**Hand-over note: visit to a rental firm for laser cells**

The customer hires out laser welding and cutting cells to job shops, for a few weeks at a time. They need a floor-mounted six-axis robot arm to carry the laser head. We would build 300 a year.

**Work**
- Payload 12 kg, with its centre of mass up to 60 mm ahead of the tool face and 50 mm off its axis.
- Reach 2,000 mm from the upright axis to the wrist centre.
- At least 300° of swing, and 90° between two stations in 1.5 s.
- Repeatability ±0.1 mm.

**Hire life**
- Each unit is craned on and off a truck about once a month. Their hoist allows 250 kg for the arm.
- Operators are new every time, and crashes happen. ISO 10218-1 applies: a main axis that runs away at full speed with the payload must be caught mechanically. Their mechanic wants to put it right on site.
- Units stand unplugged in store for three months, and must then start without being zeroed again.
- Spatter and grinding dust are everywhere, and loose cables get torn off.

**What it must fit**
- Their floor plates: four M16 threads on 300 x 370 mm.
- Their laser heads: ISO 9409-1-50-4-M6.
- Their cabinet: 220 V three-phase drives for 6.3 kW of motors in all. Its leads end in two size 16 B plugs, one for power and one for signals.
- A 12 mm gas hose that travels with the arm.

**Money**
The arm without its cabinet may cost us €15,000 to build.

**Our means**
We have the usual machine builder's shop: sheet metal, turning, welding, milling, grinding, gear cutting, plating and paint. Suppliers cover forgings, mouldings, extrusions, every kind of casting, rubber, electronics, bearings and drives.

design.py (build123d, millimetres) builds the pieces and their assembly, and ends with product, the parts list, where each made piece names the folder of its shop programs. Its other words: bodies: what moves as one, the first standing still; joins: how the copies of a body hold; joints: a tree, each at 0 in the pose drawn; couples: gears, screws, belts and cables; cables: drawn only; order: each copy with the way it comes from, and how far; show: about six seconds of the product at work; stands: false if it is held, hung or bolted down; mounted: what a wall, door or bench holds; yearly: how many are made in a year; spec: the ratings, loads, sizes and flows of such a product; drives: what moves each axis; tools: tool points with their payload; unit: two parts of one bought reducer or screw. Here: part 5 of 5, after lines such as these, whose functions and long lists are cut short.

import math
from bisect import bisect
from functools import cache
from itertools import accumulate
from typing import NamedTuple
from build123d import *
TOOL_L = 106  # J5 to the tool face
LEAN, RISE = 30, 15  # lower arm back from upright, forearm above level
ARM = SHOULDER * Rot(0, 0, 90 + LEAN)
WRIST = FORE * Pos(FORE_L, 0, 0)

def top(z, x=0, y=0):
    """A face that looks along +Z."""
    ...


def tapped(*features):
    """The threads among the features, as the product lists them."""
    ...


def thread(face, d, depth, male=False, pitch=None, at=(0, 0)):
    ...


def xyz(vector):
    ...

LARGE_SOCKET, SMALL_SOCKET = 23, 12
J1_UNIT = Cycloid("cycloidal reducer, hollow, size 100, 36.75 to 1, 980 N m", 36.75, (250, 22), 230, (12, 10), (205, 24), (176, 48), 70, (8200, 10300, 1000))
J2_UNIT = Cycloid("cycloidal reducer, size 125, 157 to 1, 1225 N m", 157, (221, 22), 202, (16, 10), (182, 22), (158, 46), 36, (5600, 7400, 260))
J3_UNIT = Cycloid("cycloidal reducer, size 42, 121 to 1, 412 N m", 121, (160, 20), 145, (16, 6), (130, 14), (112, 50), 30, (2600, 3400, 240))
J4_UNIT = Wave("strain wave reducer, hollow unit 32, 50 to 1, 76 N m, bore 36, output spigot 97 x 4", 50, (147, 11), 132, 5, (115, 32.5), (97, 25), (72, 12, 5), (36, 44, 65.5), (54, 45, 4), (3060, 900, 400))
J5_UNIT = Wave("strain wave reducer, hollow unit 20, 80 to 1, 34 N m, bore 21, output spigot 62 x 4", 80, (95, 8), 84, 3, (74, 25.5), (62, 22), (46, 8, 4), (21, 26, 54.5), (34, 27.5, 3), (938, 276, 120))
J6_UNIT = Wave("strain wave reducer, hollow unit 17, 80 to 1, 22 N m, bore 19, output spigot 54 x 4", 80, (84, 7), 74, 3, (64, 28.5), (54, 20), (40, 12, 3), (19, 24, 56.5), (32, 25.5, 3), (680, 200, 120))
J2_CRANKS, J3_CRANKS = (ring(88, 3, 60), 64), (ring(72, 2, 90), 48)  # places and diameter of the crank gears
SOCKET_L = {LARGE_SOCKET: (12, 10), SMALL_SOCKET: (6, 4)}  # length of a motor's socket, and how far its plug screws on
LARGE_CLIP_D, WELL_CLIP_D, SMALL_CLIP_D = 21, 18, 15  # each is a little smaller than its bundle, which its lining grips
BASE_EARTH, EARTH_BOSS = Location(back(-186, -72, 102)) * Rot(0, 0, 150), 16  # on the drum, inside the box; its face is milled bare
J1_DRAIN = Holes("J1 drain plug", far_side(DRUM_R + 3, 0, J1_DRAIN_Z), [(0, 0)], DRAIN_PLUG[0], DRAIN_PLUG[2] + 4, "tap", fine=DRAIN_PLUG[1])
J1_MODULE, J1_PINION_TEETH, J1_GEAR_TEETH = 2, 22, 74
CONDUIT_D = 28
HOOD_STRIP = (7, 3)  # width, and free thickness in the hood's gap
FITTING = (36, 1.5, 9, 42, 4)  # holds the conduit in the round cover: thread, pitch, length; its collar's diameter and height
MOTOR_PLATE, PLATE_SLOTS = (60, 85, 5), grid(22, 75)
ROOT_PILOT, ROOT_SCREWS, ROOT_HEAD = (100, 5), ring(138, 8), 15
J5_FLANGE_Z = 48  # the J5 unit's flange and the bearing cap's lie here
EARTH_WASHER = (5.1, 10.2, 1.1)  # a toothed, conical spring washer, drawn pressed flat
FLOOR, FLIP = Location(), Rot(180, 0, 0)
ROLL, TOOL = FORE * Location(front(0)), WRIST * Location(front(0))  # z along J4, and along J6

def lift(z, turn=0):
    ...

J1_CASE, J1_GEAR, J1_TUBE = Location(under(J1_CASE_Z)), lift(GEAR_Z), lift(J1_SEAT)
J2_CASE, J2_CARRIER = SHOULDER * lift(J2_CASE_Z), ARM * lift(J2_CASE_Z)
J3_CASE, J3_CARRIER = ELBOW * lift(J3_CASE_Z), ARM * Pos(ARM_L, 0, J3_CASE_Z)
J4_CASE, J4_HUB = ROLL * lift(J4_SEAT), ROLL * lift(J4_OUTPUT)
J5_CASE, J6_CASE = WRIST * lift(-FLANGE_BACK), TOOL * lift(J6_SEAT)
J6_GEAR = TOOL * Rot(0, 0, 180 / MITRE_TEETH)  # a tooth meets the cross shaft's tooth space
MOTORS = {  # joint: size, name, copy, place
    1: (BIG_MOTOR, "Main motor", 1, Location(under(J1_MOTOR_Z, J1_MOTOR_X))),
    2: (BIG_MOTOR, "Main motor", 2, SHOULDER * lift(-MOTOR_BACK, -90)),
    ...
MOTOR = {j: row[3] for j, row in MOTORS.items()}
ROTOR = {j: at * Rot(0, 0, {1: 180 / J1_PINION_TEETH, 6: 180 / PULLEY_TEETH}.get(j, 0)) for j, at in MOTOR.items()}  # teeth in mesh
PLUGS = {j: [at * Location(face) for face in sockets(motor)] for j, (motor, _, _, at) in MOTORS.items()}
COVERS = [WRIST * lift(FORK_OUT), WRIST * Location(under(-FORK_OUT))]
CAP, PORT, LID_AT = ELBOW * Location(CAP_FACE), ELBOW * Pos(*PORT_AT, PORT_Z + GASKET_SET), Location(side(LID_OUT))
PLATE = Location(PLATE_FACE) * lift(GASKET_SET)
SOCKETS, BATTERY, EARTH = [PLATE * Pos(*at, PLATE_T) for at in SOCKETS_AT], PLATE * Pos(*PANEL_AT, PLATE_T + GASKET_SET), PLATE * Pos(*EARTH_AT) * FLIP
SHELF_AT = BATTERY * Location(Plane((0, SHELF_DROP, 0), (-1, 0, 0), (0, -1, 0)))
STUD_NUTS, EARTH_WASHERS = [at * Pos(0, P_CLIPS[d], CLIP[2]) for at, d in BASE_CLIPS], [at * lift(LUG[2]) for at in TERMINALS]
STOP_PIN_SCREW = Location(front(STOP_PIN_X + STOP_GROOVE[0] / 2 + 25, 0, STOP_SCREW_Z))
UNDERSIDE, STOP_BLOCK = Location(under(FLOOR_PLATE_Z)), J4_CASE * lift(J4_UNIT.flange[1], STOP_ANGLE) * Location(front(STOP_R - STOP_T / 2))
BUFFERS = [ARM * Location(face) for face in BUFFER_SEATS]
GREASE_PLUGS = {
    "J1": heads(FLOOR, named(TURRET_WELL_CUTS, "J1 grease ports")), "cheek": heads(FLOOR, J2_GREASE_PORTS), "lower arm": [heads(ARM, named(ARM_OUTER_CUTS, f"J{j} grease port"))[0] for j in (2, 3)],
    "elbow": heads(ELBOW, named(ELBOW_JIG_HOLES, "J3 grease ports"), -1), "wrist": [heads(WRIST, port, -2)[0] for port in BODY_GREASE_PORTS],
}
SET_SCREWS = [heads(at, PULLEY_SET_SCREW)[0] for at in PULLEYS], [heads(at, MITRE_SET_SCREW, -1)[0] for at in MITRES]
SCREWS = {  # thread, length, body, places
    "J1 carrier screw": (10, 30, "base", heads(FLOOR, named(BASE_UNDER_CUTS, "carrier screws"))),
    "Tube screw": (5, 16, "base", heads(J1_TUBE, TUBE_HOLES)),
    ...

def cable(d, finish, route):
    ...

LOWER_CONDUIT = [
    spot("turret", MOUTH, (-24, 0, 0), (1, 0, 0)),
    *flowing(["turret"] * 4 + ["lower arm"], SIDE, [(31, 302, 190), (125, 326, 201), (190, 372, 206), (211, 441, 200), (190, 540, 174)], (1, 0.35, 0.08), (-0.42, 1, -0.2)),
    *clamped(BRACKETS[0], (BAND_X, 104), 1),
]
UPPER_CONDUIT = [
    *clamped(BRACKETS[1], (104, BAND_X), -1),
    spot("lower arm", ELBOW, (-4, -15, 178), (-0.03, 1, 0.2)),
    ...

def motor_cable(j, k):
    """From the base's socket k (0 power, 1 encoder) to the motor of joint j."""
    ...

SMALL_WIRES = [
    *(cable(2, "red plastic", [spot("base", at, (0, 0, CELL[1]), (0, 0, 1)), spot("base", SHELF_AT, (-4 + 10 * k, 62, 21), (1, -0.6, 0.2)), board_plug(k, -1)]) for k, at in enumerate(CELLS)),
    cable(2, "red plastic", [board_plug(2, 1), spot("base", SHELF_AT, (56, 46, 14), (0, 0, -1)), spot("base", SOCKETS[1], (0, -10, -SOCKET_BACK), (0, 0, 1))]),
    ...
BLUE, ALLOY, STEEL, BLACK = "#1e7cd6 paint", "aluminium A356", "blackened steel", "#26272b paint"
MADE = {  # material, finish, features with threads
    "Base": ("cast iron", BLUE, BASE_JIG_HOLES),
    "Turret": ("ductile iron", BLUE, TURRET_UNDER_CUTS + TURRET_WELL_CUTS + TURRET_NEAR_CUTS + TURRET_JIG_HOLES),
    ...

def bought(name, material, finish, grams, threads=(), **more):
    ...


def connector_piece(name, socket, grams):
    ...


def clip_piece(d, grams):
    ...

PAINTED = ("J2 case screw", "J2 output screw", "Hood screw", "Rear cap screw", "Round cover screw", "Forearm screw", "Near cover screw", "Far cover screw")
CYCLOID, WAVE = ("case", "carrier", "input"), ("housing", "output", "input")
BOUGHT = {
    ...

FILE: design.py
    "Motor plug": connector_piece("straight, 5 poles and earth, 630 V 30 A", LARGE_SOCKET, 70), "Encoder plug": connector_piece("straight, 12 poles, screened", LARGE_SOCKET, 60),
    "Angled motor plug": connector_piece("angled, M-coded, 5 poles and earth, 630 V 8 A", SMALL_SOCKET, 22), "Angled encoder plug": connector_piece("angled, A-coded, 8 poles, screened", SMALL_SOCKET, 20),
    "Gland": {"bought": "GLAND M16", "finish": "black plastic"},
    "Conduit fitting": bought("low screw-in fitting for corrugated conduit 28, M36 x 1.5, with locking claws and seal", "PA6", "yellow plastic", 8, [thread(top(0), FITTING[0], FITTING[2], True, FITTING[1])]),
    "Hood strip": bought("self-adhesive EPDM sponge strip {} x {}, cut to length".format(*HOOD_STRIP), "foam", "black rubber", 1.5, flexible=True),
    "Rim gasket": bought(f"self-adhesive EPDM sponge gasket, {HOOD_STRIP[1]} thick, cut to shape", "foam", "black rubber", 3, flexible=True),
    "Lid gasket": bought("NBR gasket, 1 thick, moulded with a lip for conduit 28", "rubber", "#1a62ac rubber", 6, flexible=True),
    "Conduit band": bought("stainless cable tie 8 x 0.5", "stainless steel 304", "stainless steel", 4, flexible=True),
    "Conduit ring": bought("split retaining ring for corrugated conduit 28", "PA6", "black plastic", 1.5),
    "Large clip": clip_piece(LARGE_CLIP_D, 10), "Well clip": clip_piece(WELL_CLIP_D, 9.1), "Small clip": clip_piece(SMALL_CLIP_D, 8.2),
    "J1 tie": bought("cable tie 7.6 x 610, heat-stabilised", "PA6", "black plastic", 7, flexible=True),
    "Roll tie": bought("cable tie 3.6 x 300, heat-stabilised", "PA6", "black plastic", 1.5, flexible=True), "Bay tie": bought("cable tie 3.6 x 140", "PA6", "white plastic", 1, flexible=True),
    "Power socket": bought("heavy-duty panel socket, size 16 B, keyed, modular, 9 poles 40 A, 17 poles 10 A and earth, 250 V", "aluminium", "grey paint", 190),
    "Encoder socket": bought("heavy-duty panel socket, size 16 B, keyed, 72 poles, 250 V 10 A", "aluminium", "grey paint", 180),
    "Earth terminal": bought("ring terminal M5, 4 mm2", "copper", "tin", 2), "Earth washer": bought("toothed conical contact washer M5, {} x {} x {}, NF E 25-511".format(*EARTH_WASHER), "spring steel", "zinc steel", 0.5),
    "Earth nut": {"bought": "ISO7040 M5"}, "Stud nut": {"bought": "ISO4032 M5"}, "Shelf nut": {"bought": "ISO4032 M4"},
    "Cell": bought("primary cell ER14505, 3.6 V 2.4 Ah, with fuse, leads and keyed plug", "steel", "green plastic", 19),
    "Cell tie": bought("cable tie 3.6 x 140", "PA6", "white plastic", 1, flexible=True), "Standoff": {"bought": "STANDOFF M3x6"},
    **{name: {"bought": f"ISO4762 M{d}x{length}", "finish": BLUE if name in PAINTED else STEEL} for name, (d, length, _, _) in SCREWS.items()},
}


def copies(*names):
    """Copies by their names; a piece's name stands for its first copy, a screw's for all of them."""
    return [copy for name in names for copy in ([name] if name[0] == "@" or name.rpartition("-")[2].isdigit() else [f"{name}-{k + 1}" for k in range(len(SCREWS[name][3]) if name in SCREWS else 1)])]


def pair(name, first=1):
    return several(name, 2, first)


def several(name, count, first=1):
    return [f"{name}-{first + k}" for k in range(count)]


def grease_plugs(where):
    before = list(GREASE_PLUGS)[:list(GREASE_PLUGS).index(where)]
    return several("Grease plug", len(GREASE_PLUGS[where]), 1 + sum(len(GREASE_PLUGS[k]) for k in before))


def plate_washers(j):
    return several("Plate washer", len(PLATE_SLOTS), 1 + len(PLATE_SLOTS) * (j - 4))


def motor_copies(j, parts=("stator", "brake", "encoder")):
    return [f"{MOTORS[j][1]} {part}-{MOTORS[j][2]}" for part in parts]


def plug_copies(j):
    return [f"Motor plug-{j}", f"Encoder plug-{j}"] if j < 4 else [f"Angled motor plug-{j - 3}", f"Angled encoder plug-{j - 3}"]


def fixed_motor(j):
    return motor_copies(j) + plug_copies(j) + ([f"Motor plate-{j - 3}", *plate_washers(j)] if j > 3 else motor_copies(j, ["O-ring"]))


def pulley_copies(k):
    return [f"Pulley key-{k}", f"Flanged pulley-{k}" if k < 4 else "Plain pulley-1", f"Pulley set screw-{k}"]


def mitre_copies(k):
    return [f"Mitre key-{k}", f"Mitre gear-{k}", f"Mitre set screw-{k}"]


ROOT_WASHERS, CRANK_RINGS = several("Root washer", len(ROOT_SCREWS)), several("Crank O-ring", len(J2_CRANKS[0]))
J3_OUTPUT_RINGS = ["J3 output O-ring", "J3 centre O-ring", *pair("J3 crank O-ring")]
BUFFER_PARTS = list(zip(several("Buffer plate", len(BUFFERS)), several("Buffer", len(BUFFERS))))
BODIES = {
    "base": ["Base"],
    "turret": ["Turret", "Stop pin", "Stop pin screw", "Hood", "Hood strip", "Rim gasket", "Lid", "Lid gasket", *fixed_motor(1), *fixed_motor(2), "J1 reducer case", "J1 case O-ring", "J1 bearing outer ring", "J1 bearing balls", "J1 seal", "J2 reducer case", "J2 case O-ring", *grease_plugs("J1"), *grease_plugs("cheek"), *pair("Gland"), "Well clip", "J1 tie", "Conduit ring"],
    "lower arm": ["Lower arm", "J2 reducer carrier", "J2 output O-ring", "J3 reducer carrier", *J3_OUTPUT_RINGS, *CRANK_RINGS, "J2 dowel", "J3 dowel", *sum(BUFFER_PARTS, ()), *grease_plugs("lower arm"), *pair("Core plug"), "Earth terminal-3", "Earth washer-3", *pair("Conduit bracket"), *pair("Conduit band"), *pair("Conduit saddle"), *pair("Hose saddle")],
    "elbow": ["Elbow housing", "Cap gasket", "Rear cap", "Port gasket", "Round cover", "Conduit fitting", "Roll tie", *fixed_motor(3), *fixed_motor(4), "J3 reducer case", "J3 case O-ring", *grease_plugs("elbow"), *pair("Gland", 3), "J4 reducer housing", "Stop block", "J4 seal", "J4 belt"],
    "forearm": ["Forearm", *ROOT_WASHERS, "Root dowel", "J4 reducer output", "Hub", "Liner", "Bay tie", *pair("Wrist gasket"), *pair("Wrist cover"), *fixed_motor(5), *fixed_motor(6), "J5 reducer housing", "J5 belt", "J6 belt", "Bearing cap", "J5 seal", "J5 bearing outer ring", "J5 bearing balls"],
    "wrist": ["Wrist body", *grease_plugs("wrist"), "J5 reducer output", "Trunnion", "Trunnion circlip", "J5 bearing inner ring", *pair("Shaft bearing outer ring"), "Circlip", "J6 reducer housing"],
    "flange": ["Tool flange", "J6 reducer output"],
    "J1 input": ["J1 reducer input", "Centre gear", "J1 bearing inner ring"],
    "J1 rotor": [*motor_copies(1, ("rotor", "key")), "Pinion", "Pinion washer"],
    "J2 rotor": [*motor_copies(2, ("rotor", "key")), "J2 reducer input"],
    "J3 rotor": [*motor_copies(3, ("rotor", "key")), "J3 reducer input"],
    "J4 input": ["J4 reducer input", "J4 pulley"],
    "J5 input": ["J5 reducer input", "J5 pulley"],
    "J6 input": ["J6 reducer input", "Gear stub", *mitre_copies(2)],
    "cross shaft": ["Cross shaft", *pair("Shaft bearing inner ring"), *mitre_copies(1), *pulley_copies(4)],
    **{f"J{j} rotor": [*motor_copies(j, ["rotor"]), *pulley_copies(j - 3)] for j in (4, 5, 6)},
}


def along(frame, way=(0, 0, 1)):
    return xyz((frame * Pos(*way)).position - frame.position)


def hinge(name, parent, moves, frame, limits=None):
    return {"name": name, "type": "hinge", "on": parent, "moves": moves, "at": xyz(frame.position), "axis": along(frame), **({"range": limits} if limits else {})}


def put(frame, travel, *names):
    """They come along the frame's z; with a negative travel, from the other side."""
    return {"put": copies(*names), "from": along(frame, (0, 0, math.copysign(1, travel))), "travel": abs(travel)}


def bring(frame, moves, *names):
    return {"put": copies(*names), "path": [along(frame, move) for move in moves]}


def first(*names):
    return {"put": copies(*names)}


def fit(how, *names):
    return {"put": copies(*names), "in_place": how}


def screw_in(name, travel=150):
    return put(SCREWS[name][3][0], travel, name)


def group(name, *steps):
    return {"group": name, "steps": list(steps)}


def reducer(j, parts):
    return [f"J{j} reducer {part}" for part in parts]


def bearing(j):
    return [f"J{j} bearing {part}" for part in ("outer ring", "inner ring", "balls")]


def keyed(frame, travel, set_screw, key, wheel, screw):
    return [bring(frame, [(30, 0, 0)], key), put(frame, travel, wheel), put(set_screw, 30, screw)]


def motor_group(j):
    start = first(*motor_copies(j, ("stator", "rotor", "brake", "encoder")))
    if j > 3:
        return group(f"J{j} motor", start, put(MOTOR[j], 40, f"Motor plate-{j - 3}"), screw_in(f"J{j} motor screw"), *keyed(ROTOR[j], 40, SET_SCREWS[0][j - 4], *pulley_copies(j - 3)))
    wheel = [put(ROTOR[1], 50, "Pinion"), put(ROTOR[1], 20, "Pinion washer"), screw_in("Pinion screw")] if j == 1 else [put(ROTOR[j], 50, f"J{j} reducer input"), screw_in(f"J{j} gear screw")]
    return group(f"J{j} motor", start, fit("opened", *motor_copies(j, ["O-ring"])), bring(ROTOR[j], [(80, 0, 0)], *motor_copies(j, ["key"])), *wheel)


def plug_in(j, frame, *moves):
    return [{"put": [copy], "path": [along(at, (0, 0, SOCKET_L[MOTORS[j][0].socket][1] + 0.5)), *(along(frame, move) for move in moves)]} for copy, at in zip(plug_copies(j), PLUGS[j])]


ORDER = [
    # The arm is built on a stand that leaves the base open from below. To lift it off, or on site, the hood is taken off and three eye bolts, which are the rigger's, are screwed into the turret.
    first("Base"), put(Location(J1_DRAIN.face), 30, "Drain plug"), put(FLOOR, 170, "Outlet O-ring"), put(FLOOR, 170, "J1 dowel"),
    # J1
    group("cable tube", first("Cable tube"), fit("opened", "Tube O-ring"), put(FLOOR, -90, "Cable sleeve-1")),
    group("J1 reducer", first(*reducer(1, CYCLOID)), fit("opened", "J1 case O-ring"), put(FLOOR, -150, "@cable tube"), screw_in("Tube screw"), put(FLOOR, 80, "Centre gear"), screw_in("Centre gear screw"), put(FLOOR, 50, *bearing(1))),
    group("turret", first("Turret"), put(FLOOR, -100, "J1 seal"), put(FLOOR, -110, "@J1 reducer"), screw_in("J1 case screw"), put(FLOOR, -120, "Stop pin"), put(STOP_PIN_SCREW, 50, "Stop pin screw")),
    put(FLOOR, 200, "@turret"), screw_in("J1 carrier screw", 90), put(FLOOR, 260, *grease_plugs("J1")), put(FLOOR, 280, "Cable sleeve-2"),
    motor_group(1), put(FLOOR, 300, "@J1 motor"), screw_in("J1 motor screw", 260), *plug_in(1, FLOOR, (0, 0, 150)),
    # J2
    group("J2 reducer", first(*reducer(2, CYCLOID[:2])), fit("opened", "J2 case O-ring"), put(ARM, 20, "J2 output O-ring", *CRANK_RINGS)),
    put(ARM, 200, "@J2 reducer"), screw_in("J2 case screw"),
    group("lower arm", first("Lower arm"), put(ARM, -80, "J2 dowel", "J3 dowel"), *(step for at, parts, screw in zip(BUFFERS, BUFFER_PARTS, copies("Buffer screw")) for step in (put(at, 20, *parts), put(at, 60, screw)))),
    put(ARM, 160, "@lower arm"), screw_in("J2 output screw"), put(ARM, 100, *grease_plugs("lower arm")),
    put(ARM, -100, *grease_plugs("cheek")), motor_group(2), put(ARM, -250, "@J2 motor"), screw_in("J2 motor screw", 220), *plug_in(2, ARM, (0, 0, -100)), put(ARM, -60, *pair("Gland")),
    # J3
    group("J3 reducer", first(*reducer(3, CYCLOID[:2])), fit("opened", "J3 case O-ring"), put(ARM, 20, *J3_OUTPUT_RINGS)),
    group("elbow", first("Elbow housing"), put(ARM, 80, "@J3 reducer"), screw_in("J3 case screw"), put(ARM, -100, *grease_plugs("elbow")), put(ARM, -60, *pair("Gland", 3))),
    put(ARM, -330, "@elbow"), screw_in("J3 output screw", 260),
    motor_group(3), put(ARM, -200, "@J3 motor"), screw_in("J3 motor screw", 220), *plug_in(3, ARM, (0, 0, -100)),
    # J4. To change its belt, the cables of J5 and J6 are unplugged and drawn back through the liner.
    group("J4 reducer", first(*reducer(4, WAVE)), put(ROLL, -30, "J4 pulley"), screw_in("J4 pulley screw")),
    put(ROLL, 130, "@J4 reducer"), screw_in("J4 housing screw"), put(ROLL, 80, "Stop block"), screw_in("Stop block screw"),
    motor_group(4), bring(ROLL, [(0, 0, -36), (50, 0, 0), (0, 0, -240)], "@J4 motor"), fit("wound", "J4 belt"), put(ROLL, -260, *plate_washers(4)), screw_in("J4 plate screw", 260), *plug_in(4, ROLL, (40, 0, 0), (0, 0, -150)),
    put(ROLL, 30, "J4 seal"), group("hub", first("Hub"), put(ROLL, 30, "Root dowel"), screw_in("Stop screw")), put(ROLL, 60, "@hub"), screw_in("Hub screw"), put(ROLL, 140, "Liner"), screw_in("Liner screw"),
    # J5 and J6. The faces that close the mitre gears' room take flange sealant.
    # Each belt is hooked over its motor's pulley and slid onto the plain one; the motor is drawn back until the span rings at 320 Hz (J4, 70 N), 95 Hz (J5, 35 N) or 145 Hz (J6, 35 N).
    group("wrist body", first("Wrist body"), *(put(at, 30, copy) for at, copy in zip(GREASE_PLUGS["wrist"], grease_plugs("wrist")))),
    group("J5 reducer", first(*reducer(5, WAVE)), put(WRIST, -30, "J5 pulley"), screw_in("J5 pulley screw")),
    group("J6 reducer", first(*reducer(6, WAVE)), put(TOOL, -30, "Gear stub"), screw_in("Stub screw"), *keyed(J6_GEAR, -30, SET_SCREWS[1][1], *mitre_copies(2))),
    group("cross shaft", first("Cross shaft"), *(put(WRIST, way, f"Shaft bearing outer ring-{k}", f"Shaft bearing inner ring-{k}") for k, way in ((1, -50), (2, 50)))),
    group("trunnion", first("Trunnion"), put(WRIST, 80, "@cross shaft"), fit("opened", "Circlip"), *keyed(WRIST, -30, SET_SCREWS[1][0], *mitre_copies(1))),
    group("bearing cap", first("Bearing cap"), put(WRIST, -20, "J5 seal")), *(motor_group(j) for j in (5, 6)),
    group("forearm", first("Forearm"), put(TOOL, 130, "@wrist body"), put(WRIST, -60, "@J5 reducer"), screw_in("J5 housing screw"), screw_in("J5 output screw"),
          put(TOOL, 80, "@J6 reducer"), screw_in("J6 housing screw"), put(TOOL, 40, "Tool flange"), screw_in("Flange screw"),
          put(WRIST, 80, "@trunnion"), screw_in("Trunnion screw"), put(WRIST, 80, "@bearing cap"), screw_in("Bearing cap screw"), put(WRIST, 80, *bearing(5)), put(WRIST, 40, "Trunnion circlip"),
          *keyed(WRIST, 40, SET_SCREWS[0][3], *pulley_copies(4)),
          *(step for j in (5, 6) for step in (put(MOTOR[j], 150, f"@J{j} motor"), *plug_in(j, MOTOR[j], (0, 0, -70)))),
          *(step for j in (5, 6) for step in (fit("wound", f"J{j} belt"), put(MOTOR[j], 50, *plate_washers(j)), screw_in(f"J{j} plate screw")))),
    put(ROLL, 40, "@forearm"), *(bring(ROLL, [(0, 0, 80), (x, y, 0)], copy) for names in (ROOT_WASHERS, copies("Forearm screw")) for copy, (x, y) in zip(names, ROOT_SCREWS)),
    # harness, cells and covers. The harness comes from the bench with its contacts crimped on; these pass glands, conduits and liner, and then click into the plugs' inserts.
    screw_in("Stud screw", 30), *(bring(FLOOR, [(0, 0, 25), (-120, 0, 0)], copy) for copy in ("Large clip-1", "Small clip-1", *several("Stud nut", len(STUD_NUTS)))),
    put(BASE_EARTH, 120, "Earth terminal-2"), put(BASE_EARTH, 120, "Earth washer-2"), screw_in("Base earth screw"),
    put(UNDERSIDE, 30, "Floor plate"), screw_in("Floor plate screw", 30), put(FLOOR, 230, "Well clip"), screw_in("Clip screw", 230), fit("tied", "J1 tie", "Roll tie", "Bay tie"),
    put(ARM, -100, "Earth terminal-3"), put(ARM, -100, "Earth washer-3"), screw_in("Arm earth screw", 100), put(ARM, -40, *pair("Core plug")),
    put(ARM, 100, *pair("Conduit bracket")), screw_in("Bracket screw"), fit("tied", *pair("Conduit band")), put(ARM, 100, *pair("Conduit saddle"), *pair("Hose saddle")), screw_in("Saddle screw"),
    group("connector plate", first("Connector plate"), put(PLATE, 40, "Power socket", "Encoder socket"), screw_in("Socket screw"), screw_in("Earth screw"), put(EARTH, 30, "Earth terminal"), put(EARTH, 30, "Earth washer"), put(EARTH, 30, "Earth nut")),
    put(PLATE, 60, "Plate gasket"), put(PLATE, 80, "@connector plate"), screw_in("Connector plate screw"),
    group("battery shelf", first("Battery shelf"), put(SHELF_AT, -20, *pair("Standoff")), put(PLATE, 20, "Battery panel"), screw_in("Shelf screw"), put(PLATE, -70, *pair("Shelf nut")),
          put(SHELF_AT, 40, "Battery board"), screw_in("Board screw"), *(put(SHELF_AT, 40, copy) for copy in pair("Cell")), fit("tied", "Cell tie")),
    put(PLATE, 40, "Panel gasket"), put(PLATE, 110, "@battery shelf"), screw_in("Panel screw"),
    *(step for k, (at, name) in enumerate(zip(COVERS, ("Near", "Far"))) for step in (put(at, 40, f"Wrist gasket-{k + 1}"), put(at, 40, f"Wrist cover-{k + 1}"), screw_in(f"{name} cover screw"))),
    put(CAP, 40, "Cap gasket"), put(CAP, 40, "Rear cap"), screw_in("Rear cap screw"),
    group("round cover", first("Round cover"), put(PORT, 20, "Conduit fitting")), put(PORT, 130, "Port gasket"), put(PORT, 130, "@round cover"), screw_in("Round cover screw"),
    put(LID_AT, 60, "Conduit ring-1"), put(LID_AT, 40, "Lid gasket"), put(LID_AT, 40, "Lid"), screw_in("Lid screw"),
    *(bring(FLOOR, [(-8, 0, 70), (-300, 0, 0)], name) for name in ("Hood strip", "Rim gasket", "Hood")), screw_in("Hood screw", 100),
]

product = {
    "name": "Six-axis industrial robot arm, 12 kg, 2000 mm",
    "yearly": 300,
    "pieces": {**{name: {"folder": name.lower().replace(" ", "_"), "material": material, "finish": finish, **({"threads": tapped(*features)} if features else {})} for name, (material, finish, features) in MADE.items()}, **BOUGHT},
    "bodies": {body: copies(*names, *(name for name, row in SCREWS.items() if row[2] == body)) for body, names in BODIES.items()},
    "joins": [copies(a, b) + [how] for a, b, how in (
        ("J1 bearing outer ring", "Turret", "press"), ("J1 bearing inner ring", "Centre gear", "press"), ("J1 seal", "Turret", "press"), ("J4 seal", "Elbow housing", "press"),
        ("J5 bearing outer ring", "Bearing cap", "press"), ("J5 bearing inner ring", "Trunnion", "press"), ("J5 seal", "Bearing cap", "press"), *((sleeve, "Cable tube", "press") for sleeve in pair("Cable sleeve")),
        ("Trunnion circlip", "Trunnion", "snap"), ("J1 dowel", "Base", "press"), ("J2 dowel", "Lower arm", "press"), ("J3 dowel", "Lower arm", "press"), ("Root dowel", "Hub", "press"),
        *((f"Shaft bearing inner ring-{k}", "Cross shaft", "press") for k in (1, 2)),
        *((f"Standoff-{k}", "Battery shelf", "press") for k in (1, 2)), *((f"Conduit band-{k}", f"Conduit bracket-{k}", "tie") for k in (1, 2)),
        *((buffer, plate, "glue") for plate, buffer in BUFFER_PARTS), ("Hood strip", "Turret", "glue"), ("Rim gasket", "Turret", "glue"), *((f"Core plug-{k}", "Lower arm", "press") for k in (1, 2)), ("J1 tie", "Main motor stator", "tie"), ("Roll tie", "Roll motor stator", "tie"), ("Bay tie", "Forearm", "tie"),
        ("Cell tie", "Battery shelf", "tie"), *(("Cell tie", f"Cell-{k}", "tie") for k in (1, 2)))],
    # The ranges are the controller's; the hard stops of J1 to J4 lie 1 to 6 degrees beyond them. J1 ends where the turret's pin nears the base's lug; at J2 and J3 the lugs meet the arm's buffers 1 degree beyond.
    # The controller holds J1, J2 and J3 to 240, 200 and 300 degrees a second squared. When they move together they share their top speeds: the squares of their shares add up to 1 at most.
    # With the payload that leaves, in any pose, 570 N m on the J4 bearing (580 allowed) and 2440 on the J1 unit's (2450); the drives' peak torques are for the emergency stop.
    # J2 has 90 degrees back and 125 forward of upright. J3 has 86 down from square, and 165 up, where the conduit at the round cover nears the lower arm.
    "joints": [
        hinge("J1", "base", "turret", J1_CASE * FLIP, [-170, 170]),
        hinge("J2", "turret", "lower arm", J2_CASE, [-125 - LEAN, 90 - LEAN]),
        hinge("J3", "lower arm", "elbow", J3_CASE, [-86 + LEAN - RISE, 165 + LEAN - RISE]),
        hinge("J4", "elbow", "forearm", J4_CASE, [-170, 170]),
        hinge("J5", "forearm", "wrist", WRIST, [-120, 120]),
        hinge("J6", "wrist", "flange", J6_CASE, [-360, 360]),
        *(hinge(f"J{j} input", parent, f"J{j} input", frame) for j, parent, frame in ((1, "turret", J1_GEAR), (4, "elbow", J4_CASE), (5, "forearm", J5_CASE), (6, "wrist", J6_CASE))),
        hinge("cross shaft", "wrist", "cross shaft", WRIST * lift(J5_FLANGE_Z)),
        *(hinge(f"J{j} rotor", parent, f"J{j} rotor", MOTOR[j] * FLIP if j in (1, 5) else MOTOR[j]) for j, parent in zip(MOTOR, ("turret", "turret", "elbow", "elbow", "forearm", "forearm"))),
    ],
    "couples": [
        *({"follows": f"J{j} {follower}", "drive": f"J{j}", "ratio": sign * unit.ratio, "between": copies(f"J{j} reducer input", f"J{j} reducer {output}"), "unit": True} for j, follower, unit, sign, output in (
            (1, "input", J1_UNIT, -1, "carrier"), (2, "rotor", J2_UNIT, 1, "carrier"), (3, "rotor", J3_UNIT, -1, "carrier"), (4, "input", J4_UNIT, -1, "output"), (5, "input", J5_UNIT, -1, "output"), (6, "input", J6_UNIT, -1, "output"))),
        {"follows": "J1 rotor", "drive": "J1 input", "ratio": -J1_GEAR_TEETH / J1_PINION_TEETH, "between": copies("Pinion", "Centre gear")},
        {"follows": "J4 rotor", "drive": "J4 input", "between": copies("Flanged pulley-1", "J4 pulley"), "belt": "J4 belt-1"},
        {"follows": "J5 rotor", "drive": "J5 input", "between": copies("Flanged pulley-2", "J5 pulley"), "belt": "J5 belt-1"},
        {"follows": "cross shaft", "drive": "J6 input", "ratio": -1, "between": pair("Mitre gear")},
        {"follows": "J6 rotor", "drive": "cross shaft", "between": copies("Flanged pulley-3", "Plain pulley"), "belt": "J6 belt-1"},
    ],
    "drives": [{"joint": f"J{j}", "by": motor_copies(j, ("stator", "rotor")), "rated": rated, "peak": peak, "speed": speed, "brake": True, **({"with": "J5"} if j == 6 else {})}
               for j, (rated, peak, speed) in zip(MOTOR, ((900, 2450, 144), (1150, 3060, 114), (412, 1029, 149), (60, 180, 264), (34, 74, 214), (22, 43, 259)))],
    "tools": [{"on": "Tool flange-1", "at": xyz((TOOL * lift(TOOL_L)).position), "payload_kg": 12}],
    # Supply rails. The drives, the brake outputs and the two-channel stop circuit, which cuts the drives and drops the brakes, are in the cabinet.
    #   Motors, 220 V three-phase, one drive each, by the power socket: J1 and J2 10 A (30 A peak) on 4 x 1.5 mm2, J3 8 A (24 A) on 4 x 1, J4 2.8 A (8 A), J5 and J6 1.6 A (4.8 A) on 4 x 0.35.
    #     The cores are robot wire with thin 600 V ETFE, 2.1, 1.8 and 1.25 across; with the brake pair, a braid and a PUR sheath they lay up to 9, 8 and 5.5.
    #     The peaks last under 3 s and warm them by 10 K at most; each drive limits its current and has its own breaker. The socket takes J1 to J3 on its nine 40 A poles, J4 to J6 on nine of 10 A.
    #   Brakes, 24 V, 4 A in all, one output each, by 12 poles of the encoder socket (the encoders take 54): a pair of 0.25 mm2 in each motor's power cable.
    #   Encoders and winding thermistors, 5 V, 1 A in all, from each drive's feedback input, by the encoder socket: one screened cable to each motor.
    #   Turn counts, 3.6 V, under 1 mA, from the two cells through the battery board's diodes to the encoder socket, and on in the encoder cables.
    #   Earth, from the power socket to a screw of their own on the connector plate, the base and the lower arm; turret, elbow and forearm by a core in each power cable and the motors' flanges.
    "cables": [cable(CONDUIT_D, "black rubber", LOWER_CONDUIT), cable(CONDUIT_D, "black rubber", UPPER_CONDUIT), *(motor_cable(j, k) for j in MOTOR for k in (0, 1)), *SMALL_WIRES],
    "order": ORDER,
    "show": [
        {"move": {"J1": -50, "J2": -55, "J3": 15, "J5": -60}, "seconds": 1.5},
        {"move": {"J1": 10, "J2": -68, "J3": 32, "J4": 25, "J5": -65, "J6": 90}, "seconds": 1.6, "steady": True},
        {"move": {"J1": 45, "J2": -40, "J3": 10, "J4": -90, "J5": 70, "J6": -180}, "seconds": 1.5},
        {"move": {"J1": 0, "J2": 0, "J3": 0, "J4": 0, "J5": 0, "J6": 0}, "seconds": 1.5},
    ],
    "stands": False,
    "mounted": ["Base-1"],
    "spec": {"grams": 220000, "volts": 220, "watts": 6300, "mates": [["Tool flange-1", "PCD 50"]]},
}
